A toy brand sells build-it-yourself science kits to retail chains. The chains renew their orders in yearly price talks and drop a toy that comes back broken. For its pegboard range the brand needs a spinning-arm cleaner robot kit for children of eight and over. The body stands on wheels, and an arm carries a brush round it on a smooth indoor floor or table.

The child builds and wires the robot by hand, without tools or solder. It can be set by hand so that the body either stays put or turns on the spot while the arm sweeps. Children will hold the arm, flick it, put the cell in the wrong way round and cross the leads. None of this may hurt anyone or break the drive.

The pegboard is also the lid of the range's storage box, so its outside and its hole pattern are given. All other pieces go into that box.

The maker moulds plastic toys. Its tool room can take on at most three moulds with moving side pieces. Bench hands are few, so the child fits whatever a child can safely fit.

| Item | Target or limit |
|---|---|
| Yearly volume | 50,000 kits |
| Supply | one AA cell, 1.5 V |
| Pegboard outside | 131 mm square, 29.5 mm deep |
| Pegboard holes | 4.4 mm, on a 12 mm pitch |
| Outer circle swept by the brush | at least 280 mm |
| Width of the swept ring | at least 50 mm |
| Arm speed while sweeping, fresh cell | 30 to 60 rpm |
| Height, built | at most 120 mm |
| Mass with cell | at most 250 g |
| Longest loose piece, pegboard apart | 125 mm |
| Push needed from the child | at most 80 N |
| Push of a held brush on a hand | at most 2 N |
| Standards | EN 71-1, IEC 62115 |

The designer's answer:

### What the sweep and the child ask for

The brush has to run outside a 131 mm square body, whose rounded corners reach 90 mm from the middle. I put the brush's centre at 136 mm and make the brush 58.4 mm wide. Its inner edge then passes at 107 mm.

Two loads count. The first is the brush's drag. I estimate that at most 0.3 N presses on the brush when the body leans on it. At a friction of 1 that gives 0.3 N × 136 mm = 41 mN·m. The second is the child. A flick of only 3 N at the brush puts 0.41 N·m into the drive, ten times the working load.

### An arm over the top, in two pieces

An arm under the deck would have to cross the wheels, which stand 82 mm out. So the arm turns above everything else, and a link hangs from its tip down to the brush.

A single arm of 136 mm reach, with 10 mm of hub behind the axis, is 146 mm long and does not fit the 125 mm limit. I split it into an arm of 92 mm reach, 110 mm long overall, and an S-shaped link that goes 44 mm out and 59 mm down. The link can be turned 30° each way in the arm, between built-in stops.

The brush must not depend on the arm's exact height. The output shaft has 0.15 mm of play in two bearings whose outer ends are 30.4 mm apart, so the brush end can droop by about 0.15 / 30.4 × 136 = 0.7 mm. The brush therefore slides on the link's pin, 0.9 mm up and 1.6 mm down from its level position. A small joint pressed on the pin's tip keeps it captive.

### Wheels that stay where they are put

Trailing casters would steer themselves, and the child could not set the body to stay put. Here each axle lies directly under its swivel stem, so there is no trail. The eyes, claws and tail plug into the stems and serve as handles. Set askew, the wheels hold the body. Set to roll round the middle, they are meant to let the brush's drag turn it.

The four forks are alike. Three wheels are 18 mm and the rear one is 17 mm, so it hangs 0.5 mm short of the floor, and the body can rock by atan(0.5/82) = 0.35°.

### Motor and gears

A 130-size motor gives about 8,000 rpm unloaded and 2 mN·m stalled at 1.5 V. It stands upright, shaft down, and drives spur gears of module 0.5: three steps of 32:10 and one of 46:10, or 151:1. At 66% efficiency, 0.45 mN·m from the motor becomes 0.45 × 151 × 0.66 = 45 mN·m at the arm, at 41 rpm. Unloaded, the arm turns at 53 rpm.

A lying motor with a worm of the same ratio needs fewer gears. At about 40% efficiency it would ask the motor for 41 / (151 × 0.4) = 0.68 mN·m instead of 0.41, and so draw more from the single cell.

The gears are acetal, which runs well on steel pins. Each 2 mm pin is held at both ends.

### A clutch instead of broken teeth

The last gear pair bears an estimated 0.32 N·m, less than the 3 N flick. A rigid drive would strip. So the output gear rides loose on the output shaft, and four spring fingers of the shaft lie in 24 notches inside the gear's rim. Each finger lifts about 0.5 mm on 45° flanks against 2.8 N. With a friction of 0.15, the clutch slips at 4 × 2.8 N × 8.5 mm × 1.35 = 0.13 N·m. That is three times the drag, and below the 0.2 N·m that a stalled motor would give at a full 1.5 V, so a held arm should click round.

### A circuit that a child can wire

Screw terminals need a tool. Three close-wound springs stand in deck holes instead. The child bends a spring aside and lays two bared ends between its coils. Six leads make one loop through cell, fuse, switch and motor. They run under the deck, and none crosses a moving joint.

The resettable fuse sits in the cell holder next to the plus contact, ahead of anything the child can cross. It holds 0.9 A and trips at 1.8 A. The motor draws about 0.45 A at its rated load and 1 A while the clutch slips, so a long hold may trip the fuse. Two ribs keep the flat end of a reversed cell off the plus contact, and the holder's floor carries polarity signs. A 100 nF capacitor across the motor damps the brushes' sparks.

### Moulded pieces and push fits

At 50,000 a year, a piece on a 30 s cycle takes about 420 hours in a single cavity, so moulding suits every plastic piece but the eye stickers, which are cut from film. The structure is ABS, which is stiff enough and takes push fits. The brush is one TPE moulding, stretched by 2% over its cap. Cell and switch contacts are stamped from brass and nickel-plated.

Most shapes are drawn for a straight pull. The caster forks get their axle holes from steel that passes from both mould halves. Only the gearbox base and the holder cover need side slides.

A plain interference fit would vary too much with the mould. Most push fits clear their mates by 0.1 mm and grip by short crush ribs. Ribs on the gearbox, holder and switch pegs, the ornaments, the link and the arm are V-shaped and only 0.15 mm tight, to suit a child's thumb. The gearbox's four pegs carry two ribs each, where the holder's and the switch's two pegs carry four.

### Factory first, then the child

The factory closes the gearbox with four screws from below, welds the switch and solders the holder's contacts. The child then presses in the four caster supports, the gearbox, switch, holder and springs, and threads the leads. Wheels snap into forks, forks go up through the supports, and ornaments lock them from above. Arm, link and brush go on last as one unit. To change the cell, the child pulls off the holder's cover.

### Check against the brief

- **Volume:** the processes suit 50,000 a year.
- **Supply:** met, one AA cell.
- **Pegboard:** met, 131 × 131 × 29.5 mm, with 65 holes of 4.4 mm on a 12 mm pitch.
- **Swept circle:** met, about 329 mm over the bristles with the link straight and 321 mm at a stop.
- **Ring width:** met by calculation, about 57 mm over the bristles. The rocking body lifts the brush's side by 0.8 mm, within its 1.6 mm of downward float; to be tested all the way round.
- **Speed:** 41 rpm rated and 53 rpm unloaded by calculation; to be tested.
- **Height:** met, 97.5 mm.
- **Mass:** met by estimate, 200 g.
- **Longest loose piece:** met, 110 mm.
- **Storage box:** not shown. I need the box's inside sizes from the brand to lay out the packed pieces.
- **Child's push:** the link is the hardest of the V-ribbed fits, at an estimated 68 N; to be tested, with the supports' tongues. These have six round ribs, 0.2 mm tight, and their push must first be worked out; above 80 N they need V-shaped ribs too.
- **Push of a held brush:** 0.13 N·m / 0.136 m = 1.0 N at its centre and 1.3 N at its inner edge with the link at a stop. Met by calculation; the slip torque is to be tested.
- **Side slides:** met, two moulds.
- **Standards:** to be tested.
- **Body stays or turns:** turning isn't shown yet; both settings are to be tested. The wheels run on solid 3 mm axle stubs, whose friction resists turning with about 2 N × 0.3 × 1.5/9 × 82 mm = 8 mN·m. The brush's own 0.17 N at a friction of 0.5 gives 0.17 N × 0.5 × 136 mm = 12 mN·m. Hollow stubs of 5.4 mm would resist with 2 N × 0.3 × 2.7/9 × 82 mm = 15 mN·m, and the body might stand still. The thin stubs leave 12 − 8 = 4 mN·m over, but wheels set 5° askew skid, and at the same friction take 2 N × 0.3 × sin 5° × 82 mm = 4 mN·m. So the forks need light notches that find this setting, which aren't in the model yet. Both frictions are guesses and a child sets the wheels by eye, so it has to be tested whether the body turns, and whether such thin stubs survive a drop.

The brush's float sets the size of the rear wheel. At full rock the brush's side can rise by 136 × 0.5/82 = 0.8 mm, within its 1.6 mm of downward float. A 14 mm wheel would let it rise by 136 × 2/82 = 3.3 mm, and the brush would skip part of its ring. Contact all the way round still has to be tested.

Two weak spots remain. The link passes the eyes by only about 3 mm, and by less at its stops. The arm's droop takes at most 0.7 mm of that gap, which leaves over 1 mm even there by calculation; to be tested. Friction alone holds the link's angle; a worn link will trail against its stop and still sweep.

design.py (build123d, millimetres) builds the pieces and their assembly, and ends with product, the parts list, where each made piece names the folder of its shop programs. Its other words: bodies: what moves as one, the first standing still; joins: how the copies of a body hold; joints: a tree, each at 0 in the pose drawn; holds_by: the pair that keeps a setting, or hand, or load; stops: copies that meet at the end of a range; couples: gears, screws, belts and cables; followers: pushed along until they touch; springs: their two ends; cables: drawn only; order: each copy with the way it comes from, and how far; show: about six seconds of the product at work; yearly: how many are made in a year; spec: the ratings, loads, sizes and flows of such a product; drives: what moves each axis; tools: tool points with their payload. Part 1 of 2:

FILE: design.py
"""Spinning-arm cleaner robot kit: a pegboard on four casters, whose gearmotor swings a brush round it."""
from math import acos, atan2, copysign, cos, degrees, pi, radians, sin, sqrt, tan

from build123d import *


CUT, KEEP = Mode.SUBTRACT, Mode.INTERSECT
DRAFT, FINE_DRAFT, SHUT_DRAFT = 1, 0.6, 3  # walls; ribs and bores; where steel shuts on steel
PLAY, END_PLAY = 0.25, 0.1  # running fits, on the diameter; gaps along an axis
SNUG = 0.04  # the tight seat of the link in the arm
SLIP, CRUSH, RIB_R = 0.1, 0.2, 0.3  # a push fit clears its mate by SLIP, but for short crush ribs that are tight by CRUSH
HAND_CRUSH, RIB_LAND, RIB_ANGLE = 0.15, 0.05, 60  # the pegs, pins and square that the child pushes home have lighter ribs, of V section

# Pegboard; its origin is the middle of the deck
DECK_Z, DECK_W, DECK_H, DECK_R, DECK_WALL = 39, 131, 29.5, 6.5, 1.8
BEVEL_H, BEVEL_ANGLE = 8.5, 27
PITCH, HOLE_D, HOLE_LEAD = 12, 4.4, 0.4
COLLAR_D, COLLAR_H = 7.2, 3.6  # under each hole
SOCKET_W, SOCKET_H, SOCKET_R, SOCKET_WALL = 15.4, 6.8, 3, 1.4
VENT_L, VENT_W, VENT_AT = 7.6, 1.6, 6.4
PANEL_W, PANEL_EAR_AT, PANEL_EAR_D, LINE_W, RELIEF = 109, 52, 12, 0.7, 0.35
BAND_AT, BAND_W, BAND_FROM, BAND_H = (23.7, 33.7), 5, 55.5, 14
SLOT_W, SLOT_T, SLOT_H, STRAP_T = 21, 1.6, 11.5, 1.3  # takes a support's tongue
HOLES = [(i * PITCH, j * PITCH) for i in range(-4, 5) for j in range(-4, 5) if not (i % 2 and j % 2)]
SIDES = (0, 90, 180, 270)

# Casters
CASTER_AT, LUG_Z, LUG_W, LUG_T, LUG_NOSE, LUG_R = 82, 32.5, 22.5, 2, 7.5, 7
LUG_BOSS_D, LUG_BOSS_H, LUG_BLEND = 9.8, 8, 3
PLATE_TOP_W, PLATE_FOOT_W, PLATE_T, PLATE_LEAN, HOOK_T, TONGUE_H, TONGUE_GRIP = 38, 44, 1.5, 2.2, 2, 9, 3
STEM_D, STEM_PROUD, PLUG_D, PLUG_L, PLUG_GRIP = 6.5, 0.3, 3, 7.5, 3
PRONG_W, PRONG_T, PRONG_AT, ARCH_H, LOOP_T, LOOP_H = 10.4, 1.6, 7.1, 14.2, 1.6, 3.5
WHEEL_D, SMALL_WHEEL_D, WHEEL_W, WHEEL_WALL = 18, 17, 5.6, 1.6
STUB_D, STUB_L, WHEEL_HUB_D, WHEEL_HUB_W = 3, 8, 5.2, 10.3  # thin stubs turn easily; they are solid, and so is the hub, which is kept slim to cool in time
STUB_LEAD, RAMP_W, RAMP_H = 0.5, 0.7, 1.6  # the stubs' chamfers meet ramps inside the loops, and spread each prong by 0.8
AXLE_Z, FORK_H = WHEEL_D / 2, LUG_Z - LUG_BOSS_H - WHEEL_D / 2
# The four forks are alike, so the small rear wheel is 0.5 mm short of the floor, and the body rocks onto it as the arm goes round.
# The forks have no trail: they are turned by hand, by their ornaments.
CASTERS = {  # side of the deck, angle of the fork's axle, angle of the ornament
    "front": (0, 61, -28), "right": (90, -60, -69), "rear": (180, 112, 22), "left": (270, 35, -50)}

# Ornaments
EYE_X, EYE_Y, EYE_D, EYE_BACK, EYE_FACE, EYE_RIM, EYE_WALL, EYE_NOTCHES = 20.8, 15.5, 27, 4, 2.4, 4, 1.5, 10
STICKER_D, STICKER_T = 20, 0.2
NOSE_D, NOSE_Y, NOSE_L, SNOUT_D, SNOUT_Y, SNOUT_L = 13, 9.6, 6.5, 10, 8, 15.5
CLAW_T, CLAW_FOOT_D, CLAW_FOOT_T, CLAW_STEM_W, CLAW_RINGS, WRIST_D, WRIST_Y = 4, 11.4, 1.8, 9.2, (4.7, 9), 8.4, 14
FINGER = [(0, 11.4), (5, 11.8, 1), (10.5, 17.4, 1), (10.5, 27.4, 1), (5.6, 31, 1), (3, 31, 0.6), (3, 28.2, 0.6),
          (6.3, 25.8, 1), (6.3, 17.6, 1), (0, 17.6)]
POST_W, POST_T, POST_H, TAIL_HUB_D, TAIL_HUB_T = 8.2, 1.9, 24, 8.6, 2
BLADE_R, BLADE_W, BLADE_T, BLADE_PITCH = 19.5, 9, 1.1, -14

# Gearbox; its origin lies on the deck
CASE_W, CASE_FRONT, CASE_REAR, CASE_R, CASE_WALL = 32, -16, 45, 3.5, 1.5
SEAM_Z, SHELF_Z, DOME_Z, HOOD_Z, HOOD_FRONT, HOOD_W, DOME_W = 21, 27.5, 39.8, 41.9, 16, 30.6, 27.6
CASE_L, CASE_Y = CASE_REAR - CASE_FRONT, (CASE_REAR + CASE_FRONT) / 2
CASE_PEGS = [(x * PITCH, y * PITCH) for x in (-1, 1) for y in (0, 2)]
PEG_L, PEG_GRIP, CASE_PEG_RIBS = 3.8, 2.2, 2  # the gearbox's four pegs have as many ribs as the two of holder or switch
FOOT_Y, FOOT_L, FOOT_X, BUTTRESS_H = PITCH, 17.4, 20, 17
FLUTES_Y, FLUTES_X = (-8, -1, 26, 32, 38), (-6, 0, 6)
HOOD_BANDS_Y, HOOD_BAND_X, HOOD_BAND_W, HOOD_BAND_H = (23.5, 29, 34.5), 9.5, 3.6, 7.5
HOOD_PANEL_Y, HOOD_PANEL_L, HOOD_PANEL_W, HOOD_FRAME_W, HOOD_FRAME_L, HOOD_LINE_Y = 30.5, 6, (4.8, 6.8), 12.4, 12, 41
SCREW_INSET, SCREW_D, SCREW_L, SCREW_HEAD_D, SCREW_HEAD_H, SCREW_Z = 3.8, 2, 8, 3.8, 1.7, 17.2
SCREWS = [(x * (CASE_W / 2 - SCREW_INSET), y) for x in (-1, 1) for y in (CASE_FRONT + SCREW_INSET, CASE_REAR - SCREW_INSET)]
SCREW_BOSS_D, SPIGOT_D, SPIGOT_L = 6.6, 4.2, 1.6
LEAD_D, LEAD_X, LEAD_NOTCH_W, LEAD_GRIP = 1.3, 1.6, 5.4, 1  # each case pinches its leads in a gap of LEAD_GRIP
MOTOR_Y, MOTOR_Z, MOTOR_D, MOTOR_FLATS, MOTOR_L, CAN_L = 33, 13, 20, 15, 25, 20.5  # 130-size frame
MOTOR_NOSE_D, MOTOR_NOSE_L, MOTOR_TAIL_D, MOTOR_TAIL_L, SHAFT_D, SHAFT_L = 6.15, 1.6, 10, 2, 2, 9.5
TAB_X, TAB_W, TAB_T, TAB_FROM, TAB_TO, TAB_GAP = 3.6, 1.6, 0.3, 19, 23.6, 0.7
MOTOR_PLATE_T, MOTOR_PLATE_FRONT, CRADLE_H = 1.5, 10, 2.8
PLATE_POSTS, PLATE_POST_D, PLATE_PEG_D = [(x, y) for x in (-11.7, 11.7) for y in (12.6, 33.4)], 3.6, 2

# Gear train, 151 to 1
MODULE, PRESSURE, SHIFT, BACKLASH = 0.5, radians(20), 0.3, 0.1
PINION, WHEEL, OUTPUT = 10, 32, 46
FACE, PINION_L, FINAL_PINION_L, OUTPUT_FACE, MOTOR_PINION_L, PINION_LEAD = 2.2, 3.1, 4.8, 3.6, 5.5, 0.8
GEAR_PLAY, JOURNAL_PLAY, MESH_IN = 0.3, 0.15, 0.08  # along the pins; on the output's journals; the last pair stands closer by what its load takes up
GEAR_Z, OUTPUT_WHEEL_Z, MOTOR_PINION_Z = (3, 5.8, 8.6), 11.6, 2.1
PIN_D, PIN_L, PIN_Z, PIN_BOSS_D = 2, (10, 10, 16), (1, 3, 4.5), 3.9
LID_BOSS_D, LID_BOSS_DRAFT = 6.4, 2  # the lid's boss reaches down past the seam, and holds the last pin just above its gear
OUTPUT_Y = -2
STEP = MODULE * (PINION + WHEEL) / 2
FINAL_Y = OUTPUT_Y + MODULE * (PINION + OUTPUT) / 2 - MESH_IN
ZIGZAG = acos((0.75 * STEP**2 + (MOTOR_Y - FINAL_Y) ** 2 / 4) / (STEP * (MOTOR_Y - FINAL_Y)))
GEARS_AT = [(STEP * sin(ZIGZAG), MOTOR_Y - STEP * cos(ZIGZAG)), (-STEP * sin(ZIGZAG), FINAL_Y + STEP * cos(ZIGZAG)), (0, FINAL_Y)]
JOURNAL_D, TOP_JOURNAL_D, OUTPUT_SHAFT_D, THRUST_Z, NECK_Z = 5.6, 6.4, 8.2, 6, 29.4
SQUARE, SQUARE_Z, SQUARE_L, SQUARE_GRIP = 4.4, 33, 7.5, 3
WELL_D, WELL_RIM_D, WELL_Z = 9.6, 14, 32.4  # the well backs the arm's boss before a push can overload the square

# Overload clutch: four spring fingers of the output shaft lie in notches of the output gear. Each lifts 0.5 mm against 2.8 N on flanks of
# 45 degrees, so a held or forced arm clicks round at about 0.13 N m; the teeth bear 0.32 N m
CLUTCH_R, CLUTCH_FLOOR, CLUTCH_TOP, CLUTCH_RIM_R, NOTCHES, NOTCH_H = 8.2, 13.2, 16.2, 10.2, 24, 0.75
PAWLS, PAWL_W, PAWL_T, PAWL_GAP, PAWL_FOOT, PAWL_ROOT, PAWL_FLANGE_T = 4, 5, 1.4, 0.2, 13.6, 26.8, 2
GEAR_SEAT_D, GEAR_SEAT_PLAY = 6.2, 0.1  # where the output gear rides on its shaft

# Arm, link and brush
ARM_ANGLE, ARM_L, ARM_W, ARM_H, ARM_WALL, ARM_NOSE = 213, 92, 9.8, 8, 2.8, 8.4
HUB_W, HUB_H, HUB_BACK, HUB_FRONT, BOSS_D, HUB_BOSS_L, TIP_BOSS_L = 11.8, 9, 10, 5.6, 9, 16.5, 7
ARM_Z = DECK_Z + SQUARE_Z + HUB_BOSS_L
LINK_OUT, LINK_DROP, LINK_LEAN, LINK_TOP_R, LINK_FOOT_R, LINK_W, LINK_WEB = 44, 59, 66, 11, 19, 11.2, 2.2
TOP_PIN_D, TOP_PIN_L, TOP_PIN_GRIP, TOP_PIN_SEAT, TOP_COLLAR_D, FOOT_COLLAR_D, LINK_COLLAR_T = 4.8, 12, 2, 3, 13, 15.4, 1.8
LINK_SWING, STOP_R, STOP_L, STOP_ARC = 30, 3.4, 5, 36  # a lug on the upper pin runs in a pocket of the arm's boss, and fits no other way
FOOT_PIN_D, FOOT_PIN_L, TIP_D, TIP_L, TIP_GRIP = 5, 6.5, 3.4, 4, 3
LINK_Z = ARM_Z - TIP_BOSS_L
BRUSH_D, BRISTLE_L, BRISTLE_D, BRUSH_FLOOR, BRUSH_TOP = 58.4, 4.5, 1.7, 2, 12
STRETCH = 0.022  # of the brush's soft rim over the cap
BRISTLE_RINGS, BRISTLE_PITCH, BRISTLE_FIELD = ((27.9, 40), (23.2, 30)), 4.8, 19.4
CAP_ANGLE, CAP_D, CAP_TOP, CAP_WALL, CROSS_W, CROSS_H, CROSS_L, CROSS_EYE_D = 9, 53, 22.6, 1.5, 9.6, 2.4, 44, 17.4
CAP_MARK_AT, CAP_MARK_D = 19.5, 4.8
CAP_BOSS_D, CAP_BOSS_L, FLOAT_UP = 9, 4, 0.9  # more than the arm's droop of 0.7, and all that a loose link can sink toward the eyes
KEEPER_D, KEEPER_T, KEEPER_H, KEEPER_HUB_D = 13, 1.4, 3, 7.2

# Cell holder, for one IEC LR6 (AA) cell; its origin lies on the deck
HOLDER_AT, HOLDER_W, HOLDER_L, HOLDER_CORNER, HOLDER_WALL = (4 * PITCH, PITCH), 19.6, 62.4, 3, 1.2
HOLDER_FOOT, HOLDER_SEAM, HOLDER_TOP, CHEEK_TOP, CHEEK_L, COVER_GAP = 2.5, 10, 25.7, 15.5, (24, 36), 0.15
HOLDER_PANEL_L, HOLDER_PANEL_TOP, HOLDER_PANEL_DEPTH = 9, 9, 0.3
CELL_D, CELL_L, CELL_Z, SADDLE_Y, SADDLE_W, SADDLE_TOP = 14.3, 50.3, 17, 8, 8.8, 11
JAW_Y, JAW_W, JAW_X, JAW_T, JAW_LIP, JAW_LIP_Z, JAW_TOP = 8.6, 6.4, 7.3, 1, 0.75, 20.3, 22  # four jaws on the cheeks clip the cell; the cover backs them, so a knock doesn't free it
GUARD_X, GUARD_W, GUARD_PROUD, GUARD_TOP = 5.45, 1.4, 0.6, 21.5  # two ribs keep a reversed cell off the plus contact
BRACE_T, BRACE_TIES = 1.1, (13.6, 18.2)  # a rib behind each latch, tied twice to the side wall, carries the spring's push past the wall's gap
POLE_Y, POLE_L, POLE_W = 3.8, 4.4, 1  # the polarity signs that IEC 62115 asks for
END_POST_Y, END_POST_W, END_POST_T, END_POST_TOP, WIRE_SLOT_W, WIRE_SLOT_Z = 27.6, 12.6, 1.5, 22.6, 2.4, 5.6
FUSE_W, FUSE_L, FUSE_T, FUSE_PITCH, FUSE_LEG_D, FUSE_Y, FUSE_Z, FUSE_TAIL_Y = 7.4, 12.2, 3, 5.1, 0.5, 15.6, 6.5, 24.6
LATCH_Y, LATCH_W, LATCH_T, LATCH_Z, LATCH_H, BARB, BARB_SLOPE = 22.5, 4.4, 1.2, 11.6, 2, 0.45, 35  # the tips swing in 0.6, and have 0.8 under the largest cell; a pull of 10 to 22 N frees the cover
CLIP_W, CLIP_T, CLIP_R, CLIP_FRONT, CLIP_BACK, CLIP_GAP = 9, 0.3, 0.3, 15, 6, 1.15
CLIP_EYE, CLIP_EYE_Z = 1.6, -13
SPRING_D, SPRING_WIRE, SPRING_COILS, SPRING_FREE = 5, 0.5, 3, 7
CONTACT_Y = END_POST_Y - CLIP_T + (CELL_Z - HOLDER_SEAM) * tan(radians(FINE_DRAFT))
SPRING_L = 2 * CONTACT_Y - CELL_L

# Slide switch, drawn closed; its origin lies on the deck. The coil spring in the knob presses a ball with 1.6 N into the gap between
# the two contacts, which it bridges (on), or into a hole in one of them (off)
SWITCH_AT, SWITCH_L, SWITCH_W, SWITCH_CORNER, SWITCH_WALL = (0, -2 * PITCH), 31, 15.6, 4.4, 1.4
SWITCH_FOOT, SWITCH_FLOOR, SWITCH_SEAM, SWITCH_TOP, SWITCH_NOTCH_X = 1.5, 6.6, 7.8, 13.3, 6.4
THROW, KNOB_D, KNOB_TOP, SLIDER_L, SLIDER_W, SLIDER_T = 2.8, 6.2, 14.8, 10.6, 9, 1.3
SLIDER_Z = SWITCH_TOP - SWITCH_WALL - SLIDER_T
RUNNER_Y, RUNNER_L, RUNNER_T, RUNNER_GAP = 3.4, 9.4, 1.2, 0.15  # under a finger the slider stands on the floor by two runners
SWITCH_RING_X, SWITCH_RING_D, SWITCH_PANEL_W, SWITCH_STEP_Z = 8.2, 3.4, 4.6, 10
DOWEL_AT, DOWEL_D, DOWEL_L, DOWEL_BOSS_D = (10.6, 3.4), 1.7, 3, 3.8
BALL_D, BALL_PLAY, DETENT_W, KNOB_ROOF = 4, 0.3, 2.2, 1.2
STRIP_T, STRIP_FROM, STRIP_TO, STRIP_W, STRIP_HOLE = 0.4, DETENT_W / 2, 13, 4.4, 1.8
KNOB_SPRING_D, KNOB_SPRING_WIRE, KNOB_SPRING_COILS, KNOB_SPRING_FREE = 3.8, 0.35, 4, 5.8
BALL_Z = SWITCH_FLOOR + sqrt(BALL_D**2 - DETENT_W**2) / 2
BALL_LIFT = SWITCH_FLOOR + BALL_D / 2 - BALL_Z
KNOB_SPRING_Z = BALL_Z + sqrt(BALL_D**2 - (KNOB_SPRING_D - 2 * KNOB_SPRING_WIRE) ** 2) / 2
KNOB_SPRING_L = KNOB_TOP - KNOB_ROOF - KNOB_SPRING_Z

# Spring connectors: close-wound, widest where they seat on the deck
CONNECTORS = [(-4 * PITCH, PITCH), (-4 * PITCH, 0), (-4 * PITCH, -3 * PITCH)]
COIL_WIRE, COIL_TOP_D, COIL_SEAT_D, COILS_ABOVE, COILS_BELOW = 0.6, 4.3, 5.7, 13, 14


def lean(height, angle=DRAFT):
    """How far a drafted wall moves over that height."""
    return height * tan(radians(angle))


def rounded(width, length, radius, at=(0, 0)):
    with BuildSketch() as sketch:
        with Locations(at):
            RectangleRounded(width, length, radius) if radius else Rectangle(width, length)
    return sketch.sketch


def outline(*corners):
    """A polygon of (x, y) corners; (x, y, radius) rounds one."""
    twice_area = sum(a[0] * b[1] - a[1] * b[0] for a, b in zip(corners, corners[1:] + corners[:1]))
    with BuildSketch() as sketch:
        Polygon(*[c[:2] for c in corners[::1 if twice_area > 0 else -1]], align=None)
        for x, y, radius in (c for c in corners if len(c) > 2):
            fillet(sketch.vertices().sort_by_distance((x, y, 0))[0], radius)
    return sketch.sketch


def mirrored(*half):
    """An outline that is symmetric about the y axis, from its right half."""
    half = [c for c in half if c[0]]
    return outline(*half, *[(-c[0], *c[1:]) for c in reversed(half)])


def octagon(width, length, corner, inset=0, radius=1):
    x, y, c = width / 2 - inset, length / 2 - inset, corner - inset * (2 - sqrt(2))
    return mirrored((x - c, -y, radius), (x, c - y, radius), (x, y - c, radius), (x - c, y, radius))


def taper(sketch, start, end, angle=DRAFT, edge=0, mode=Mode.ADD):
    """Feature: the sketch at height start, drafted so that it narrows toward height end, where its edge may be rounded."""
    with BuildPart() as feature:
        extrude(sketch, abs(end - start), dir=(0, 0, 1))
        if angle:
            draft(feature.faces().sort_by(Axis.Z)[1:-1], Plane.XY, angle)
        if edge:
            fillet(feature.edges().group_by(Axis.Z)[-1], edge)
        if end < start:
            mirror(about=Plane.XY, mode=Mode.REPLACE)
    add(feature.part.moved(Pos(Z=start)), mode=mode)


def turn(*profile, axis=Axis.Z, mode=Mode.ADD):
    """Feature: a profile of (radius, height) corners revolved about z or y."""
    with BuildPart() as feature:
        revolve((Plane.XZ if axis == Axis.Z else Plane.XY) * outline(*profile), axis)
    add(feature.part, mode=mode)


def peg(diameter, start, end, angle=FINE_DRAFT, tip=0, axis=Axis.Z, mode=Mode.ADD):
    """Feature: a round boss, pin or cored hole that narrows from start to end; tip chamfers its end."""
    r, way = diameter / 2 - lean(abs(end - start), angle), 1 if end > start else -1
    nose = [(r, end - way * tip), (r - tip, end)] if tip else [(r, end)]
    turn((0, start), (diameter / 2, start), *nose, (0, end), axis=axis, mode=mode)


def crush_ribs(radius, start, end):
    """Feature: four ribs on a circle of that radius; they lead in at end."""
    with PolarLocations(radius, 4):
        peg(2 * RIB_R, start, end, 0, 0.2)


def hand_ribs(radius, start, end, count=4):
    """Feature: crush ribs whose flanks are cut to a V, so that a child's thumb flattens them."""
    half = RIB_LAND / 2 + lean(RIB_R, RIB_ANGLE / 2)
    apex = half / tan(radians(RIB_ANGLE / 2))
    with BuildPart() as rib:
        peg(2 * RIB_R, start, end, 0, 0.2)
        taper(outline((apex, 0), (0, half), (-apex, 0), (0, -half)), start, end, 0, mode=KEEP)
    with PolarLocations(radius, count):
        add(rib.part)


def ribbed_peg(diameter, start, end, grip, count=4):
    """Feature: a peg for a hole of that diameter, with V ribs over the length grip at its root."""
    peg(diameter - SLIP, start, end, tip=0.4)
    hand_ribs((diameter + HAND_CRUSH) / 2 - RIB_R, start, start + copysign(grip, end - start), count)


def ribbed_bore(diameter, start, end, grip, by_hand=False):
    """Feature: a hole for a pin of that diameter, with a lead-in at start and crush ribs over the length grip at its end."""
    mouth = diameter + SLIP + 2 * lean(abs(end - start), FINE_DRAFT)
    add_ribs, crush = (hand_ribs, HAND_CRUSH) if by_hand else (crush_ribs, CRUSH)
    with BuildPart() as ribs:
        add_ribs((diameter - crush) / 2 + RIB_R, end, end - copysign(grip, end - start))
    with BuildPart() as hole:
        peg(mouth, start, end)
        add(ribs.part, mode=CUT)
        peg(mouth + 0.6, start, start + copysign(0.5, end - start), 45)
    add(hole.part, mode=CUT)


def bore(diameter, start, end, lead=0.3, angle=0):
    """Feature: a hole with a lead-in at its mouth, which is at start."""
    r, way = diameter / 2, 1 if end > start else -1
    turn((0, start), (r + lead, start), (r, start + way * lead), (r - lean(abs(end - start), angle), end), (0, end), mode=CUT)


def across(sketch, plane, half, mode=Mode.ADD):
    """Feature: the sketch laid on an upright plane and drawn out to both sides."""
    with BuildPart() as feature:
        extrude(plane.offset(-half) * sketch, 2 * half)
    add(feature.part, mode=mode)


def lying_disc(diameter, y0, y1):
    """Feature: a disc about y with a rounded rim; it lies across the parting, its faces drafted to both sides."""
    r, slope = diameter / 2 + 1, lean(diameter / 2 + 1, FINE_DRAFT)
    with BuildPart() as feature:
        turn((0, y0 - 0.1), (diameter / 2, y0 - 0.1, 0.8), (diameter / 2, y1 + 0.1, 0.8), (0, y1 + 0.1), axis=Axis.Y)
        across(outline((y0, 0), (y0 + slope, -r), (y1 - slope, -r), (y1, 0), (y1 - slope, r), (y0 + slope, r)), Plane.YZ, r, KEEP)
    add(feature.part)


def deck_peg(top=0, ribs=4):
    """Feature: a cored peg for a deck hole; it hangs from the height top, and seats at z = 0."""
    if top:
        peg(HOLE_D + 2.2, top, 0)
    ribbed_peg(HOLE_D, 0, -PEG_L, PEG_GRIP, ribs)
    peg(2.2, -PEG_L, top, mode=CUT)


def deck_body(inset=0):
    width, radius = DECK_W - 2 * inset, DECK_R - inset
    shoulder = -BEVEL_H - lean(inset, BEVEL_ANGLE / 2)
    less = lean(DECK_H + shoulder)
    with BuildPart() as body:
        taper(rounded(width, width, radius), -DECK_H, shoulder)
        taper(rounded(width - 2 * less, width - 2 * less, radius - less), shoulder, -inset, BEVEL_ANGLE)
    return body.part


def panel_outline(inset):
    with BuildSketch() as sketch:
        Rectangle(PANEL_W - 2 * inset, PANEL_W - 2 * inset)
        with GridLocations(2 * PANEL_EAR_AT, 2 * PANEL_EAR_AT, 2, 2):
            Circle(PANEL_EAR_D / 2 - inset)
    return sketch.sketch


def make_pegboard():
    edge, slot_y, strap_top = DECK_W / 2, DECK_W / 2 - STRAP_T - SLOT_T / 2, SLOT_H - DECK_H
    with BuildPart() as room:
        add(deck_body(DECK_WALL))
        with PolarLocations(0, 4):  # the wall steps in behind each slot
            taper(rounded(SLOT_W + 4.4, 12, 1, (0, slot_y + 3.1)), 0, -DECK_H, mode=CUT)
    with BuildPart() as band:
        taper(rounded(BAND_W + 0.4, 20, BAND_W / 2, (0, BAND_FROM + 10)), 1, -BAND_H)
        across(mirrored((BAND_W / 2, -BAND_H, 2.3), (BAND_W, 2 * BAND_H)), Plane.XZ, 2 * edge, KEEP)
    with BuildPart() as bands:
        with PolarLocations(0, 4):
            with Locations(*[(way * x, 0) for x in BAND_AT for way in (-1, 1)]):
                add(band.part)
        add(deck_body(RELIEF), mode=CUT)
    with BuildPart() as board:
        add(deck_body())
        add(room.part, mode=CUT)
        add(bands.part, mode=CUT)
        with PolarLocations(0, 4):
            taper(rounded(SLOT_W, SLOT_T, 0.3, (0, slot_y)), -DECK_H, strap_top, FINE_DRAFT, mode=CUT)
            recess = SLOT_T / 2 - lean(SLOT_H, FINE_DRAFT) + lean(-strap_top, FINE_DRAFT)
            taper(rounded(SLOT_W + 1, 10, 0.5, (0, slot_y - recess + 5)), 0, strap_top, FINE_DRAFT, mode=CUT)
        with BuildSketch(Plane.XY.offset(-RELIEF)):
            add(panel_outline(0))
            add(panel_outline(LINE_W), mode=CUT)
        extrude(amount=RELIEF, mode=CUT)
        with Locations(*HOLES):
            peg(COLLAR_D, -DECK_WALL, -COLLAR_H, DRAFT)
        with GridLocations(2 * PITCH, 2 * PITCH, 4, 4):
            outside = SOCKET_W + 2 * SOCKET_WALL
            taper(rounded(outside, outside, SOCKET_R + SOCKET_WALL), -DECK_WALL, -SOCKET_H - SOCKET_WALL)
            taper(rounded(SOCKET_W, SOCKET_W, SOCKET_R), 0, -SOCKET_H, mode=CUT)
            taper(rounded(SOCKET_W + 0.6, SOCKET_W + 0.6, SOCKET_R + 0.3), 0, -0.4, 45, mode=CUT)
            with PolarLocations(VENT_AT, 4):
                taper(rounded(VENT_W, VENT_L, 0), -SOCKET_H, -SOCKET_H - SOCKET_WALL, mode=CUT)
        with Locations(*HOLES):
            bore(HOLE_D, 0, -COLLAR_H, HOLE_LEAD)
    return board.part


SKIRT_Y, HOOK_Z = CASTER_AT - DECK_W / 2, DECK_Z - DECK_H - LUG_Z  # the skirt's foot, seen from a caster's lug
SUPPORT_FOOT = HOOK_Z - HOOK_T
SUPPORT_BACK = [(SKIRT_Y - END_PLAY - PLATE_T, SUPPORT_FOOT), (SKIRT_Y - END_PLAY - PLATE_T - lean(-LUG_T - SUPPORT_FOOT, PLATE_LEAN), -LUG_T)]


def make_caster_support():
    """The caster's axis is z, the deck lies toward +y. The plate hooks under the skirt."""
    face, tongue_y, root = SKIRT_Y - END_PLAY, SKIRT_Y + STRAP_T + SLOT_T / 2, SUPPORT_BACK[1][0]
    with BuildPart() as support:
        across(outline(*SUPPORT_BACK, (SUPPORT_BACK[1][0] + lean(LUG_T), 0), (face - lean(-SUPPORT_FOOT, FINE_DRAFT), 0), (face, SUPPORT_FOOT)), Plane.YZ, PLATE_FOOT_W / 2)
        across(mirrored((PLATE_FOOT_W / 2, SUPPORT_FOOT), (PLATE_TOP_W / 2, 0, 1.5)), Plane.XZ, 2 * SKIRT_Y, KEEP)
        with BuildSketch() as lug:
            add(mirrored((LUG_W / 2, -LUG_NOSE, LUG_R), (LUG_W / 2, root, 2), (LUG_W / 2 + 4, root), (LUG_W / 2 + 4, root + 1.8)))
            with Locations((0, -LUG_NOSE - 3)):
                Circle(4, mode=CUT)
            fillet(lug.vertices().sort_by_distance((0, -LUG_NOSE, 0))[:2], 1.5)
        taper(lug.sketch, -LUG_T, 0, 0, 0.6)
        reach = LUG_BLEND + 0.5
        across(outline((root - reach, -LUG_T), (root, -LUG_T, LUG_BLEND), (root + lean(reach, PLATE_LEAN), -LUG_T - reach), (root + 1, -LUG_T - reach),
                       (root + 1, -LUG_T / 2), (root - reach, -LUG_T / 2)), Plane.YZ, LUG_W / 2)
        peg(LUG_BOSS_D, -LUG_T, -LUG_BOSS_H, DRAFT)
        bore(STEM_D + PLAY + 0.1, -LUG_BOSS_H, 0, angle=FINE_DRAFT)
        back = tongue_y + SLOT_T / 2 + CRUSH
        taper(rounded(SLOT_W - SLIP, back - face + 1, 0.3, (0, (back + face - 1) / 2)), SUPPORT_FOOT, HOOK_Z, 0)
        taper(rounded(SLOT_W - SLIP, SLOT_T - SLIP, 0.3, (0, tongue_y)), HOOK_Z, HOOK_Z + TONGUE_H, FINE_DRAFT, 0.15)
        with Locations((0, tongue_y)):
            with GridLocations(SLOT_W / 3, SLOT_T + CRUSH - 2 * RIB_R, 3, 2):
                peg(2 * RIB_R, HOOK_Z, HOOK_Z + TONGUE_GRIP, 0, 0.2)
    return support.part


def prong_x(z):
    """A prong's outer face, which is also the inner face of its loop."""
    return PRONG_AT - lean(z, SHUT_DRAFT)


def fork_arch(inset, bottom):
    top = ARCH_H - inset
    return mirrored((prong_x(bottom) - inset, bottom), (prong_x(top) - inset, top, 6 - inset))


def make_caster_fork():
    """The axle is x, the stem z. Each axle hole is half in a prong and half in the loop outside it."""
    r, hole, stem_top = PRONG_W / 2, (STUB_D + PLAY) / 2, FORK_H + LUG_BOSS_H + STEM_PROUD
    with BuildPart() as loop:
        with BuildSketch(Plane.YZ):
            add(mirrored((r, 0), (r - lean(LOOP_H), LOOP_H)))
            Circle(r)
            with Locations((0, LOOP_H)):
                Rectangle(4 * r, r, align=(Align.CENTER, Align.MIN), mode=CUT)
            Circle(hole, mode=CUT)
            add(mirrored((hole, 0), (hole + lean(r, SHUT_DRAFT), r)), mode=CUT)
        extrude(amount=2 * PRONG_AT)
        outer = PRONG_AT + LOOP_T
        across(outline((prong_x(RAMP_H - r), RAMP_H - r), (prong_x(-r) + RAMP_W, -r), (outer - lean(r), -r), (outer, 0), (outer - lean(2), 2),
                       (prong_x(LOOP_H), LOOP_H)), Plane.XZ, PRONG_W, KEEP)
    with BuildPart() as fork:
        across(fork_arch(0, 0), Plane.XZ, r)
        across(mirrored((r, 0), (r - lean(ARCH_H), ARCH_H)), Plane.YZ, 2 * PRONG_AT, KEEP)
        peg(LUG_BOSS_D - 0.2, ARCH_H - 4, FORK_H, DRAFT)
        across(fork_arch(PRONG_T, -1), Plane.XZ, PRONG_W, CUT)
        with Locations(Rot(Y=90)):
            Cylinder(hole, 4 * PRONG_AT, mode=CUT)
        with PolarLocations(0, 2):
            add(loop.part)
        peg(STEM_D + 0.1, FORK_H, stem_top, tip=0.3)
        bore(PLUG_D, stem_top, stem_top - PLUG_L - 0.5)
    return fork.part


def make_wheel(diameter=WHEEL_D):
    r, rim, web = diameter / 2, diameter / 2 - WHEEL_WALL, WHEEL_WALL / 2
    hub, stub = WHEEL_HUB_D / 2, STUB_D / 2
    end = stub - lean(STUB_L - WHEEL_HUB_W / 2)
    with BuildPart() as wheel:
        turn((0, 0), (r, 0), (r - lean(WHEEL_W / 2, 3), WHEEL_W / 2, 0.9), (rim, WHEEL_W / 2), (rim - 0.1, web), (hub + 0.1, web),
             (hub, WHEEL_HUB_W / 2, 0.4), (stub, WHEEL_HUB_W / 2), (end, STUB_L - STUB_LEAD), (end - STUB_LEAD, STUB_L), (0, STUB_L))
        mirror(about=Plane.XY)
    return wheel.part


def make_small_wheel():
    return make_wheel(SMALL_WHEEL_D)


def plug():
    """Feature: the pin, along -y, by which an ornament sits in its fork."""
    with Locations(Rot(X=-90)):
        ribbed_peg(PLUG_D, 0.5, -PLUG_L, PLUG_GRIP + 1)


def nose_outline(inset):
    with BuildSketch() as sketch:
        with Locations((0, NOSE_Y)):
            Circle(NOSE_D / 2 - inset)
        add(mirrored((NOSE_D / 2 - 1.2 - inset, inset, 0.8), (NOSE_D / 2 - inset, NOSE_Y)))
    return sketch.sketch


def make_eye_piece():
    """It looks along +z and stands on y = 0; hollow from behind."""
    r, dial = EYE_D / 2, STICKER_D / 2 + 0.2
    with BuildPart() as eye:
        turn((r - EYE_WALL, -EYE_BACK), (r - lean(EYE_BACK), -EYE_BACK, 0.4), (r, 0), (r - 0.1, EYE_RIM - 1.2), (dial + 1.9, EYE_RIM),
             (dial + 0.3, EYE_RIM), (dial, EYE_FACE), (0, EYE_FACE), (0, EYE_FACE - EYE_WALL), (r - EYE_WALL - 0.1, EYE_FACE - EYE_WALL, 1.6))
        with PolarLocations(r, EYE_NOTCHES):
            taper(rounded(3.4, 4.2, 0), EYE_RIM, EYE_FACE - 0.9, 5, mode=CUT)
    with BuildPart() as piece:
        for end in (-EYE_BACK, NOSE_L):
            taper(nose_outline(0), 0, end)
        for end in (-1, 2):
            taper(rounded(2 * (EYE_X - r + 4), 7.4, 0, (0, NOSE_Y + 0.8)), 0, end)
        with Locations((-EYE_X, EYE_Y), (EYE_X, EYE_Y)):
            peg(EYE_D - 2, -EYE_BACK, EYE_RIM, 0, mode=CUT)
            add(eye.part)
        with Locations((0, SNOUT_Y)):
            turn((0, NOSE_L), (SNOUT_D / 2, NOSE_L), (SNOUT_D / 2 - 1.2, SNOUT_L, 1), (2.4, SNOUT_L), (2, SNOUT_L - 0.7), (0, SNOUT_L - 0.7))
        plug()
        taper(nose_outline(EYE_WALL), -EYE_BACK, NOSE_L - EYE_WALL, mode=CUT)
        with Locations((0, SNOUT_Y)):
            peg(SNOUT_D - 2 * EYE_WALL + 0.3, NOSE_L - EYE_WALL, SNOUT_L - 0.7 - EYE_WALL, 7.5, mode=CUT)
    return piece.part


def make_eye_sticker():
    with BuildPart() as sticker:
        with BuildSketch():
            Circle(STICKER_D / 2)
        extrude(amount=STICKER_T)
    return sticker.part


def make_claw():
    """It lies in the xy plane and stands on y = 0."""
    with BuildPart() as half:
        taper(mirrored((CLAW_STEM_W / 2, 1), (CLAW_STEM_W / 2, WRIST_Y)), 0, CLAW_T / 2 - 0.8)
        with BuildSketch() as fingers:
            add(mirrored(*FINGER))
        extrude(amount=CLAW_T / 2)
        with BuildSketch(Plane.XY.offset(CLAW_T / 2)):
            with BuildLine():
                FilletPolyline((4, 14.4), (8.4, 18), (8.4, 26.6), (5, 29.2), radius=1.5)
            trace(line_width=1.4)
            mirror(about=Plane.YZ)
        extrude(amount=-0.5, mode=CUT)
        with Locations((0, WRIST_Y)):
            turn((0, 0), (WRIST_D / 2, 0), (WRIST_D / 2 - 0.2, CLAW_T, 0.6), (2.6, CLAW_T), (2.4, 1), (0, 1))
            peg(4.9, CLAW_T, 1, 2, mode=CUT)
    with BuildPart() as claw:
        add(half.part)
        mirror(about=Plane.XY)
        peg(4.2, 1, WRIST_Y - 3, 0, axis=Axis.Y)
        lying_disc(CLAW_FOOT_D, 0, CLAW_FOOT_T)
        for y in CLAW_RINGS:
            with Locations((-2.9, 0), (2.9, 0)):
                turn((0, y - 0.7), (2.8, y - 0.7, 0.6), (2.8, y + 0.7, 0.6), (0, y + 0.7), axis=Axis.Y)
        plug()
    return claw.part


BLADE_Z = POST_H + TAIL_HUB_T / 2


def blade_outline():
    with BuildSketch() as sketch:
        with BuildLine():
            Spline((3, -1.6), (8, -BLADE_W * 0.42), (13, -BLADE_W / 2), (BLADE_R - 1.5, -BLADE_W * 0.3), (BLADE_R, 0),
                   (BLADE_R - 1.5, BLADE_W * 0.3), (13, BLADE_W / 2), (8, BLADE_W * 0.42), (3, 1.6))
            Line((3, 1.6), (3, -1.6))
        make_face()
    return sketch.sketch


def make_tail():
    with BuildPart() as blade:
        extrude(blade_outline(), BLADE_W, both=True)
        Box(4 * BLADE_R, 2 * BLADE_W, BLADE_T, rotation=(BLADE_PITCH, 0, 0), mode=KEEP)
    with BuildPart() as tail:
        with PolarLocations(0, 2, 45, 180):
            taper(rounded(POST_W, POST_T, 0.5), POST_H, 0, FINE_DRAFT)
        peg(PLUG_D + 0.8, POST_H, 0)
        top = POST_H + TAIL_HUB_T
        turn((0, POST_H), (TAIL_HUB_D / 2, POST_H), (TAIL_HUB_D / 2, top, 0.4), (2.7, top), (2.6, top + 2.4, 2.2), (0, top + 2.4))
        with Locations((0, 0, BLADE_Z)):
            with PolarLocations(0, 2):
                add(blade.part)
        ribbed_peg(PLUG_D, 0, -PLUG_L, PLUG_GRIP + 0.5)
    return tail.part


def case_outline(inset=0):
    return rounded(CASE_W - 2 * inset, CASE_L - 2 * inset, CASE_R - inset, (0, CASE_Y))


def make_gearbox_base():
    plate_z = MOTOR_Z - MOTOR_PLATE_T
    with BuildPart() as room:
        taper(case_outline(CASE_WALL), SEAM_Z, CASE_WALL, mode=Mode.ADD)
        with Locations(*SCREWS):
            peg(SCREW_BOSS_D + 0.4, CASE_WALL, SEAM_Z, mode=CUT)
        for x, y in PLATE_POSTS:
            with Locations((x, y)):
                taper(rounded(PLATE_POST_D + 2.6, PLATE_POST_D, 1.6, (1.3 * x / abs(x), 0)), CASE_WALL, plate_z, FINE_DRAFT, mode=CUT)
                peg(PLATE_PEG_D, plate_z, MOTOR_Z + 0.4, 0, 0.3, mode=CUT)
    with BuildPart() as flutes:
        with Locations(*[(x * CASE_W / 2, y) for x in (-1, 1) for y in FLUTES_Y], *[(x, CASE_FRONT) for x in FLUTES_X]):
            taper(rounded(3.2, 3.2, 0), 0, BUTTRESS_H)
        taper(case_outline(RELIEF), SEAM_Z, 0, mode=CUT)
    with BuildPart() as buttress:
        for way in (-1, 1):
            taper(rounded(3, 2.2, 0, (CASE_W / 2 + 0.7, way * (FOOT_L / 2 - 1.1))), 0, BUTTRESS_H, 0)
        taper(rounded(2, 7, 0, (CASE_W / 2 + 0.2, 0)), 0, BUTTRESS_H - 2, 0)
        root = CASE_W / 2 - 0.8
        with BuildPart() as foot:
            taper(outline((root, -FOOT_L / 2 - 0.3), (FOOT_X, -FOOT_L / 2, 0.8), (FOOT_X, FOOT_L / 2, 0.8), (root, FOOT_L / 2 + 0.3)), 0, 2.2, 0)
            across(outline((root, 0), (FOOT_X, 0), (FOOT_X, 1.6), (root, 2)), Plane.XZ, FOOT_L, KEEP)
    with BuildPart() as base:
        taper(case_outline(), SEAM_Z, 0)
        add(flutes.part, mode=CUT)
        with Locations((0, FOOT_Y)):
            with PolarLocations(0, 2):
                add(buttress.part)
        add(room.part, mode=CUT)
        for at, gear_z, pin_z in zip(GEARS_AT, GEAR_Z, PIN_Z):
            with Locations(at):
                peg(PIN_BOSS_D + 2 * lean(gear_z - CASE_WALL, FINE_DRAFT), CASE_WALL, gear_z)
                peg(PIN_D + 0.04, gear_z, pin_z, 0, mode=CUT)
        with Locations((0, OUTPUT_Y)):
            peg(JOURNAL_D + 3, CASE_WALL, THRUST_Z, DRAFT)
            bore(JOURNAL_D + JOURNAL_PLAY, THRUST_Z, CASE_WALL, angle=FINE_DRAFT)
        with Locations(*SCREWS):
            peg(SCREW_HEAD_D + 0.7, 0, SCREW_Z, mode=CUT)
            peg(SCREW_D + 0.3, SCREW_Z, SEAM_Z, 0, mode=CUT)
            peg(SPIGOT_D + 0.15, SEAM_Z, SEAM_Z - SPIGOT_L - 0.2, DRAFT, mode=CUT)
        with Locations((0, CASE_REAR - CASE_WALL / 2)):
            taper(rounded(LEAD_NOTCH_W, 4, 0), SEAM_Z, SEAM_Z - LEAD_GRIP, SHUT_DRAFT, mode=CUT)
        with Locations(*CASE_PEGS):
            deck_peg(ribs=CASE_PEG_RIBS)
    return base.part


def hood_body(inset=0):
    """The tall rear part of the lid, over the motor."""
    rear = CASE_REAR - lean(SHELF_Z - SEAM_Z) - 0.1 - inset
    front = HOOD_FRONT + inset
    with BuildPart() as body:
        taper(rounded(HOOD_W - 2 * inset, rear - front, CASE_R - inset, (0, (rear + front) / 2)),
              SHELF_Z - CASE_WALL - 1, HOOD_Z - inset, DRAFT, 2.4 - inset)
    return body.part


def lid_body(inset=0):
    front, rear = OUTPUT_Y - DOME_W / 2 + 0.6 + inset, MOTOR_Y + 4
    width = DOME_W - 2 * inset
    with BuildPart() as body:
        taper(case_outline(inset), SEAM_Z, SHELF_Z - inset, DRAFT, 0 if inset else 0.6)
        add(hood_body(inset))
        taper(rounded(width, rear - front, width / 2 - 0.2, (0, (rear + front) / 2)), SHELF_Z - CASE_WALL - 1, DOME_Z - inset, 3, 6 - inset)
    return body.part


def make_gearbox_lid():
    roof, mouth = HOOD_Z - CASE_WALL, GEAR_Z[2] + FACE + FINAL_PINION_L + GEAR_PLAY
    with BuildPart() as arch:  # the band between hood and dome, which sweeps down to the shelf on both sides
        taper(rounded(CASE_W - 0.5, 26, 3, (0, HOOD_FRONT)), SHELF_Z - 1, HOOD_Z + 0.5, DRAFT, 2.4)
        across(outline((HOOD_FRONT + 9, SHELF_Z - 1), (HOOD_FRONT + 9, SHELF_Z), (HOOD_FRONT + 4.6, SHELF_Z, 3), (HOOD_FRONT + 2.8, HOOD_Z + 1), (HOOD_FRONT - 1, HOOD_Z + 1),
                       (HOOD_FRONT - 3.5, SHELF_Z, 7), (HOOD_FRONT - 11, SHELF_Z), (HOOD_FRONT - 11, SHELF_Z - 1)), Plane.YZ, CASE_W, KEEP)
    with BuildPart() as relief:
        with Locations(*[(x * (HOOD_BAND_X + 6), y) for x in (-1, 1) for y in HOOD_BANDS_Y]):
            taper(rounded(12, HOOD_BAND_W, 1.4), HOOD_Z + 1, HOOD_Z - HOOD_BAND_H)
        with Locations((0, HOOD_LINE_Y)):
            taper(rounded(2 * CASE_W, LINE_W + 0.5, 0), HOOD_Z + 1, SHELF_Z, FINE_DRAFT)
        with BuildSketch(Plane.XY.offset(HOOD_Z - 1)):
            with Locations((0, HOOD_PANEL_Y)):
                add(mirrored((HOOD_PANEL_W[0] / 2, -HOOD_PANEL_L / 2), (HOOD_PANEL_W[1] / 2, HOOD_PANEL_L / 2)))
                with GridLocations(HOOD_FRAME_W, 0, 2, 1):
                    Rectangle(LINE_W + 0.2, HOOD_FRAME_L)
        extrude(amount=2)
        add(hood_body(RELIEF), mode=CUT)
    with BuildPart() as room:
        add(lid_body(CASE_WALL))
        with Locations(*SCREWS):
            peg(SPIGOT_D + 1.2, roof, SEAM_Z, mode=CUT)  # each screw boss runs into its corner
        with Locations((0, OUTPUT_Y)):
            peg(WELL_D + 2 * CASE_WALL, DOME_Z, WELL_Z - CASE_WALL, DRAFT, mode=CUT)
            peg(TOP_JOURNAL_D + 3, SQUARE_Z, NECK_Z + GEAR_PLAY, mode=CUT)
        with Locations(GEARS_AT[2]):
            peg(LID_BOSS_D, roof, SEAM_Z, LID_BOSS_DRAFT, mode=CUT)
        with Locations((0, MOTOR_Y)):  # seat of the motor's rear boss
            turn((MOTOR_TAIL_D / 2 + 0.1, roof), (MOTOR_TAIL_D / 2 + 0.1, roof - 1.6), (MOTOR_TAIL_D / 2 + 0.4, roof - 1.9),
                 (MOTOR_TAIL_D / 2 + 1.3, roof - 1.9), (MOTOR_TAIL_D / 2 + 1.4, roof), mode=CUT)
    with BuildPart() as lid:
        add(lid_body())
        add(relief.part, mode=CUT)
        add(arch.part)
        with Locations((0, OUTPUT_Y)):
            peg(WELL_RIM_D, DOME_Z - 2, DOME_Z + 1, 5, 0.3)
        with Locations(GEARS_AT[2]):
            peg(6.4, DOME_Z - 1, DOME_Z + 1, 5, 0.3)
        taper(mirrored((0.9, OUTPUT_Y + 6), (0.9, FINAL_Y - 4.4), (5.4, FINAL_Y + 0.4), (5.4, HOOD_FRONT)), DOME_Z - 1, DOME_Z + 0.5, 0)
        add(room.part, mode=CUT)
        inner = CASE_REAR - CASE_WALL - 0.1  # the rim is bevelled where the leads bend round it
        across(outline((inner, SEAM_Z), (inner + 0.7, SEAM_Z), (inner, SEAM_Z + 0.7)), Plane.YZ, LEAD_NOTCH_W / 2, CUT)
        with Locations((0, OUTPUT_Y)):
            peg(WELL_D, DOME_Z + 1, WELL_Z, DRAFT, mode=CUT)
            bore(TOP_JOURNAL_D + JOURNAL_PLAY, NECK_Z + GEAR_PLAY, SQUARE_Z)
        with Locations(GEARS_AT[2]):
            peg(LID_BOSS_D - 2 * lean(roof - SEAM_Z, LID_BOSS_DRAFT), SEAM_Z, mouth, LID_BOSS_DRAFT)
            peg(3.8, DOME_Z + 1, PIN_Z[2] + PIN_L[2] + 1.6, 2, mode=CUT)
            bore(PIN_D + 0.04, mouth, PIN_Z[2] + PIN_L[2] + 0.3)
        with Locations(*SCREWS):
            peg(SPIGOT_D, SEAM_Z, SEAM_Z - SPIGOT_L, DRAFT)
        for x, y in SCREWS:
            with Locations((x, y)):
                bore(0.8 * SCREW_D + 0.06, SEAM_Z - SPIGOT_L, SHELF_Z - CASE_WALL if y < 0 else roof - 6, 0.2, FINE_DRAFT)
    return lid.part


def motor_outline(grow=0):
    with BuildSketch() as sketch:
        Circle(MOTOR_D / 2 + grow)
        Rectangle(2 * MOTOR_D, MOTOR_FLATS + 2 * grow, mode=KEEP)
    return sketch.sketch

def make_motor_plate():
    """Carries the motor and the upper ends of two gear pins; drawn in the gearbox's coordinates."""
    under, half, rear = MOTOR_Z - MOTOR_PLATE_T, CASE_W / 2 - CASE_WALL - 0.5, CASE_REAR - CASE_WALL - 0.5
    clear_x, clear_y = SCREWS[3][0] - SCREW_BOSS_D / 2 - 0.5, SCREWS[3][1] - SCREW_BOSS_D / 2 - 0.5
    with BuildPart() as plate:
        with BuildSketch(Plane.XY.offset(under)):
            add(mirrored((half, MOTOR_PLATE_FRONT, 1), (half, clear_y, 1), (clear_x + 2, clear_y), (clear_x, clear_y + 2), (clear_x, rear, 1)))
            add(rounded(9, 16, 4.4, (0, FINAL_Y - 3.5)), mode=CUT)  # room for the last pinion
        extrude(amount=MOTOR_PLATE_T)
        with Locations((0, MOTOR_Y)):
            with GridLocations(0, MOTOR_FLATS + 1.4, 1, 2):  # ribs on the motor's flats take its torque
                taper(rounded(12, 1.2, 0), MOTOR_Z, MOTOR_Z + CRADLE_H, DRAFT, 0.3)
        for at, gear_z in zip(GEARS_AT[:2], GEAR_Z):
            with Locations(at):
                mouth = gear_z + FACE + PINION_L + GEAR_PLAY
                peg(PIN_BOSS_D + 0.5, under, mouth)
        with Locations(GEARS_AT[1]):
            peg(PIN_BOSS_D + 0.7, MOTOR_Z, MOTOR_Z + 1.5)
        for at, gear_z, pin_z, pin_l in zip(GEARS_AT[:2], GEAR_Z, PIN_Z, PIN_L):
            with Locations(at):
                bore(PIN_D + 0.04, gear_z + FACE + PINION_L + GEAR_PLAY, pin_z + pin_l + 0.3)
        with Locations((0, MOTOR_Y)):
            bore(MOTOR_NOSE_D + 0.15, MOTOR_Z, under)
        with Locations(*PLATE_POSTS):
            ribbed_bore(PLATE_PEG_D, under, MOTOR_Z, MOTOR_PLATE_T - 0.3)
    return plate.part


def gear_outline(teeth):
    """Involute teeth, the first on +x. Pinions are shifted outward; wheels inward, and they carry the backlash."""
    shift, thin, topped = (SHIFT, 0, 0.05) if teeth == PINION else (-SHIFT, BACKLASH, 0)
    pitch = MODULE * teeth / 2
    base, tip, root = pitch * cos(PRESSURE), pitch + MODULE * (1 + shift) - topped, pitch - MODULE * (1.25 - shift)
    thickness, foot = MODULE * (pi / 2 + 2 * shift * tan(PRESSURE)) - thin, max(base, root)

    def flank(radius, side, turned=0):
        roll = acos(min(base / radius, 1))
        angle = turned + side * (thickness / (2 * pitch) + tan(PRESSURE) - PRESSURE - tan(roll) + roll)
        return radius * cos(angle), radius * sin(angle)

    with BuildLine() as tooth:
        for side in (-1, 1):
            ThreePointArc(*[flank(r, side) for r in (foot, (foot + tip) / 2, tip)])
            if foot > root:
                Line(flank(root, side), flank(foot, side))
        Line(flank(tip, -1), flank(tip, 1))
        Line(flank(root, 1), flank(root, -1, 2 * pi / teeth))
    with BuildSketch() as sketch:
        with BuildLine():
            add([place * edge for place in PolarLocations(0, teeth).local_locations for edge in tooth.edges()])
        make_face()
    return sketch.sketch


def make_motor_pinion():
    """It is pressed on until the shaft meets the floor of its blind bore; the teeth are chamfered where they enter the first wheel."""
    tip, shaft_end = MODULE * (PINION / 2 + 1 + SHIFT), MOTOR_Z - SHAFT_L - MOTOR_PINION_Z
    with BuildPart() as pinion:
        extrude(gear_outline(PINION), MOTOR_PINION_L)
        turn((tip - PINION_LEAD, 0), (tip, PINION_LEAD), (tip, 0), mode=CUT)
        ribbed_bore(SHAFT_D, MOTOR_PINION_L, shaft_end, MOTOR_PINION_L - shaft_end - 0.6)
    return pinion.part


def make_cluster_gear(pinion_length=PINION_L):
    with BuildPart() as gear:
        extrude(gear_outline(WHEEL), FACE)
        turn((3.6, FACE), (3.8, FACE - 0.8), (5.8, FACE - 0.8), (6, FACE), mode=CUT)
        extrude(gear_outline(PINION), FACE + pinion_length)
        bore(PIN_D + 0.1, FACE + pinion_length, 0, 0.2)
    return gear.part


def make_final_cluster_gear():
    return make_cluster_gear(FINAL_PINION_L)


def square_outline(size):
    return rounded(size, size, 0.5)


def ratchet_tooth(tip_radius):
    """A V of 90 degrees on +x: a notch of the clutch, or the nub that lies in it."""
    apex, half = CLUTCH_R + NOTCH_H, 2 * NOTCH_H
    return outline((apex - half, -half), (apex, 0, tip_radius), (apex - half, half))


def make_output_gear():
    """It rides on the output shaft, and drives it by the notches inside its rim; its heights are the gearbox's."""
    with BuildPart() as gear:
        extrude(Plane.XY.offset(OUTPUT_WHEEL_Z) * gear_outline(OUTPUT), OUTPUT_FACE)
        peg(2 * CLUTCH_RIM_R, OUTPUT_WHEEL_Z + OUTPUT_FACE, CLUTCH_TOP, DRAFT)
        peg(JOURNAL_D + 3.2, OUTPUT_WHEEL_Z, THRUST_Z)
        with BuildSketch(Plane.XY.offset(CLUTCH_FLOOR)):
            Circle(CLUTCH_R)
            with PolarLocations(0, NOTCHES):
                add(ratchet_tooth(0.15))
        extrude(amount=CLUTCH_TOP - CLUTCH_FLOOR, mode=CUT)
        bore(2 * CLUTCH_R, CLUTCH_TOP, CLUTCH_FLOOR)
        bore(GEAR_SEAT_D + GEAR_SEAT_PLAY, CLUTCH_FLOOR, THRUST_Z, angle=FINE_DRAFT)
    return gear.part


def make_output_shaft():
    """Hollow shaft, clutch fingers and square in one; its heights are the gearbox's."""
    outer, top = CLUTCH_R - PAWL_GAP, PAWL_ROOT + PAWL_FLANGE_T
    inner = outer - PAWL_T
    with BuildPart() as fingers:
        turn((inner, PAWL_FOOT), (outer, PAWL_FOOT), (outer - lean(top - PAWL_FOOT, SHUT_DRAFT), top, 1), (0, top), (0, PAWL_ROOT),
             (inner - lean(PAWL_ROOT - PAWL_FOOT, SHUT_DRAFT), PAWL_ROOT, 0.5))
        with BuildPart(mode=KEEP):
            with PolarLocations(0, PAWLS // 2, 0, 180):
                taper(rounded(3 * CLUTCH_R, PAWL_W + 0.2, 0), PAWL_FOOT, top, FINE_DRAFT)
            peg(2 * (inner - lean(PAWL_ROOT - PAWL_FOOT, SHUT_DRAFT)), PAWL_ROOT, top, SHUT_DRAFT)
        with BuildSketch(Plane.XY.offset(PAWL_FOOT)):
            with PolarLocations(0, PAWLS):
                add(ratchet_tooth(0.3))
        extrude(amount=CLUTCH_TOP - PAWL_FOOT)
    with BuildPart() as shaft:
        add(fingers.part)
        peg(OUTPUT_SHAFT_D, PAWL_ROOT, NECK_Z)
        peg(OUTPUT_SHAFT_D, PAWL_ROOT, CLUTCH_FLOOR)
        peg(GEAR_SEAT_D, CLUTCH_FLOOR, THRUST_Z + 0.3, tip=0.2)
        peg(JOURNAL_D, THRUST_Z + 0.3, CASE_WALL + 0.5, tip=0.3)
        peg(TOP_JOURNAL_D, NECK_Z, SQUARE_Z, tip=0.2)
        taper(square_outline(SQUARE), SQUARE_Z, SQUARE_Z + SQUARE_L, FINE_DRAFT, 0.3)
        peg(3.4, CASE_WALL + 0.5, NECK_Z, mode=CUT)
        peg(1.8, SQUARE_Z + SQUARE_L, NECK_Z, mode=CUT)
    return shaft.part


def make_arm():
    """It turns about z and reaches along +x; z = 0 is the bar's underside."""
    def bar(inset):
        length = ARM_L + ARM_NOSE - inset
        with BuildPart() as body:
            taper(rounded(length + ARM_W, ARM_W - 2 * inset, ARM_W / 2 - inset - 0.2, (length / 2, 0)), 0, ARM_H - inset, DRAFT, 4.2 - inset)
            taper(rounded(length, ARM_W + 2.6 - 2 * inset, 6 - inset, (length / 2, 0)), 0, ARM_H + 0.2 - inset, 8, 0 if inset else 2, KEEP)
        return body.part

    with BuildPart() as channel:
        add(bar(ARM_WALL))
        taper(rounded(2 * HUB_FRONT + 1, HUB_W, 0), ARM_H, 0, mode=CUT)
        with Locations((ARM_L, 0)):
            peg(BOSS_D + 0.3, ARM_H, 0, DRAFT, mode=CUT)
    with BuildPart() as hub:
        taper(rounded(2 * HUB_BACK + 4, HUB_W, HUB_W / 2 - 0.3, (2, 0)), 0, HUB_H, DRAFT, 4.4)
        taper(rounded(4 * HUB_BACK, 2 * HUB_W, 0, (HUB_FRONT - 2 * HUB_BACK, 0)), 0, HUB_H, mode=KEEP)
    with BuildPart() as pockets:
        taper(rounded(HUB_BACK + 1.6, 8.6, 3.4, (2.4 - (HUB_BACK + 1.6) / 2 + 0.8, 0)), HUB_H, ARM_WALL)
        taper(rounded(4 * HUB_BACK, 1.8, 0), 0, HUB_H, FINE_DRAFT, mode=CUT)
    with BuildSketch() as stop_pocket:
        spread = lean(BOSS_D, LINK_SWING + STOP_ARC / 2 + 1)
        Circle(STOP_R + 0.15)
        add(outline((0, 0), (BOSS_D, -spread), (BOSS_D, spread)), mode=KEEP)
    socket_end = SQUARE_L + 0.5 - HUB_BOSS_L
    with BuildPart() as arm:
        add(bar(0))
        add(hub.part)
        add(channel.part, mode=CUT)
        add(pockets.part, mode=CUT)
        peg(BOSS_D, 0, -HUB_BOSS_L, tip=0.4)
        taper(square_outline(SQUARE + SLIP), -HUB_BOSS_L, socket_end, FINE_DRAFT, mode=CUT)
        taper(square_outline(SQUARE - 0.6), socket_end, -0.2, FINE_DRAFT, mode=CUT)
        hand_ribs((SQUARE - HAND_CRUSH) / 2 - lean(SQUARE_L, FINE_DRAFT) + RIB_R, socket_end, socket_end - SQUARE_GRIP - 0.8)
        peg(SQUARE + 1.8, -HUB_BOSS_L, 1 - HUB_BOSS_L, 45, mode=CUT)
        with Locations((ARM_L, 0)):
            peg(BOSS_D, 0, -TIP_BOSS_L, tip=0.3)
            ribbed_bore(TOP_PIN_D, -TIP_BOSS_L, TOP_PIN_L + 0.5 - TIP_BOSS_L, TOP_PIN_GRIP + 1, by_hand=True)
            taper(stop_pocket.sketch, -TIP_BOSS_L, STOP_L + 0.4 - TIP_BOSS_L, FINE_DRAFT, mode=CUT)
    return arm.part


def make_brush_link():
    """An S of cross section in the xy plane; the origin is the upper collar's seat, the brush lies toward +x and -y."""
    slope, w, t = radians(LINK_LEAN), LINK_W / 2, LINK_WEB / 2
    straight = (LINK_OUT - (LINK_TOP_R + LINK_FOOT_R) * (1 - cos(slope))) / sin(slope)
    quarter = [(w, 0), (w - 0.1, t, 0.5), (t + 0.5, t + 0.1, 0.8), (t + 0.2, w, 0.9)]
    upper = quarter + [(-c[0], *c[1:]) for c in reversed(quarter)]
    section = outline(*upper, *[(c[0], -c[1], *c[2:]) for c in reversed(upper[1:-1])])
    with BuildPart() as link:
        with BuildLine() as path:
            bend = JernArc((0, -1), (0, -1), LINK_TOP_R, LINK_LEAN)
            run = Line(bend @ 1, bend @ 1 + (bend % 1) * straight)
            knee = JernArc(run @ 1, run % 1, LINK_FOOT_R, -LINK_LEAN)
            Line(knee @ 1, (LINK_OUT, 1 - LINK_DROP))
        sweep(Plane.XZ.offset(1) * section, path.wire())
        lying_disc(TOP_COLLAR_D, -LINK_COLLAR_T, 0)
        root = TOP_PIN_D + SLIP + 2 * lean(TOP_PIN_L + 0.7, FINE_DRAFT)
        peg(root + SNUG, -0.2, TOP_PIN_SEAT, tip=0.1, axis=Axis.Y)  # a snug seat keeps the link from wobbling
        peg(TOP_PIN_D, TOP_PIN_SEAT, TOP_PIN_L, 0, 0.5, Axis.Y)
        lug = outline((1, -0.2), (STOP_R, -0.2), (STOP_R, STOP_L - 0.6), (STOP_R - 0.6, STOP_L), (1, STOP_L))
        revolve(Rot(Y=-STOP_ARC / 2) * lug, Axis.Y, STOP_ARC)
        with Locations((LINK_OUT, -LINK_DROP)):
            lying_disc(FOOT_COLLAR_D, 0, LINK_COLLAR_T)
            peg(FOOT_PIN_D, 1, -FOOT_PIN_L, 0, 0.2, Axis.Y)
            with Locations(Rot(X=-90)):
                ribbed_peg(TIP_D, -FOOT_PIN_L, -FOOT_PIN_L - TIP_L, TIP_GRIP + 0.5)
    return link.part


def cross_outline(grow):
    with BuildSketch() as sketch:
        Rectangle(2 * CAP_D, CROSS_W + 2 * grow)
        SlotOverall(CROSS_L + 2 * grow, CROSS_W + 2 * grow, rotation=90)
        Circle(CROSS_EYE_D / 2 + grow)
    return sketch.sketch
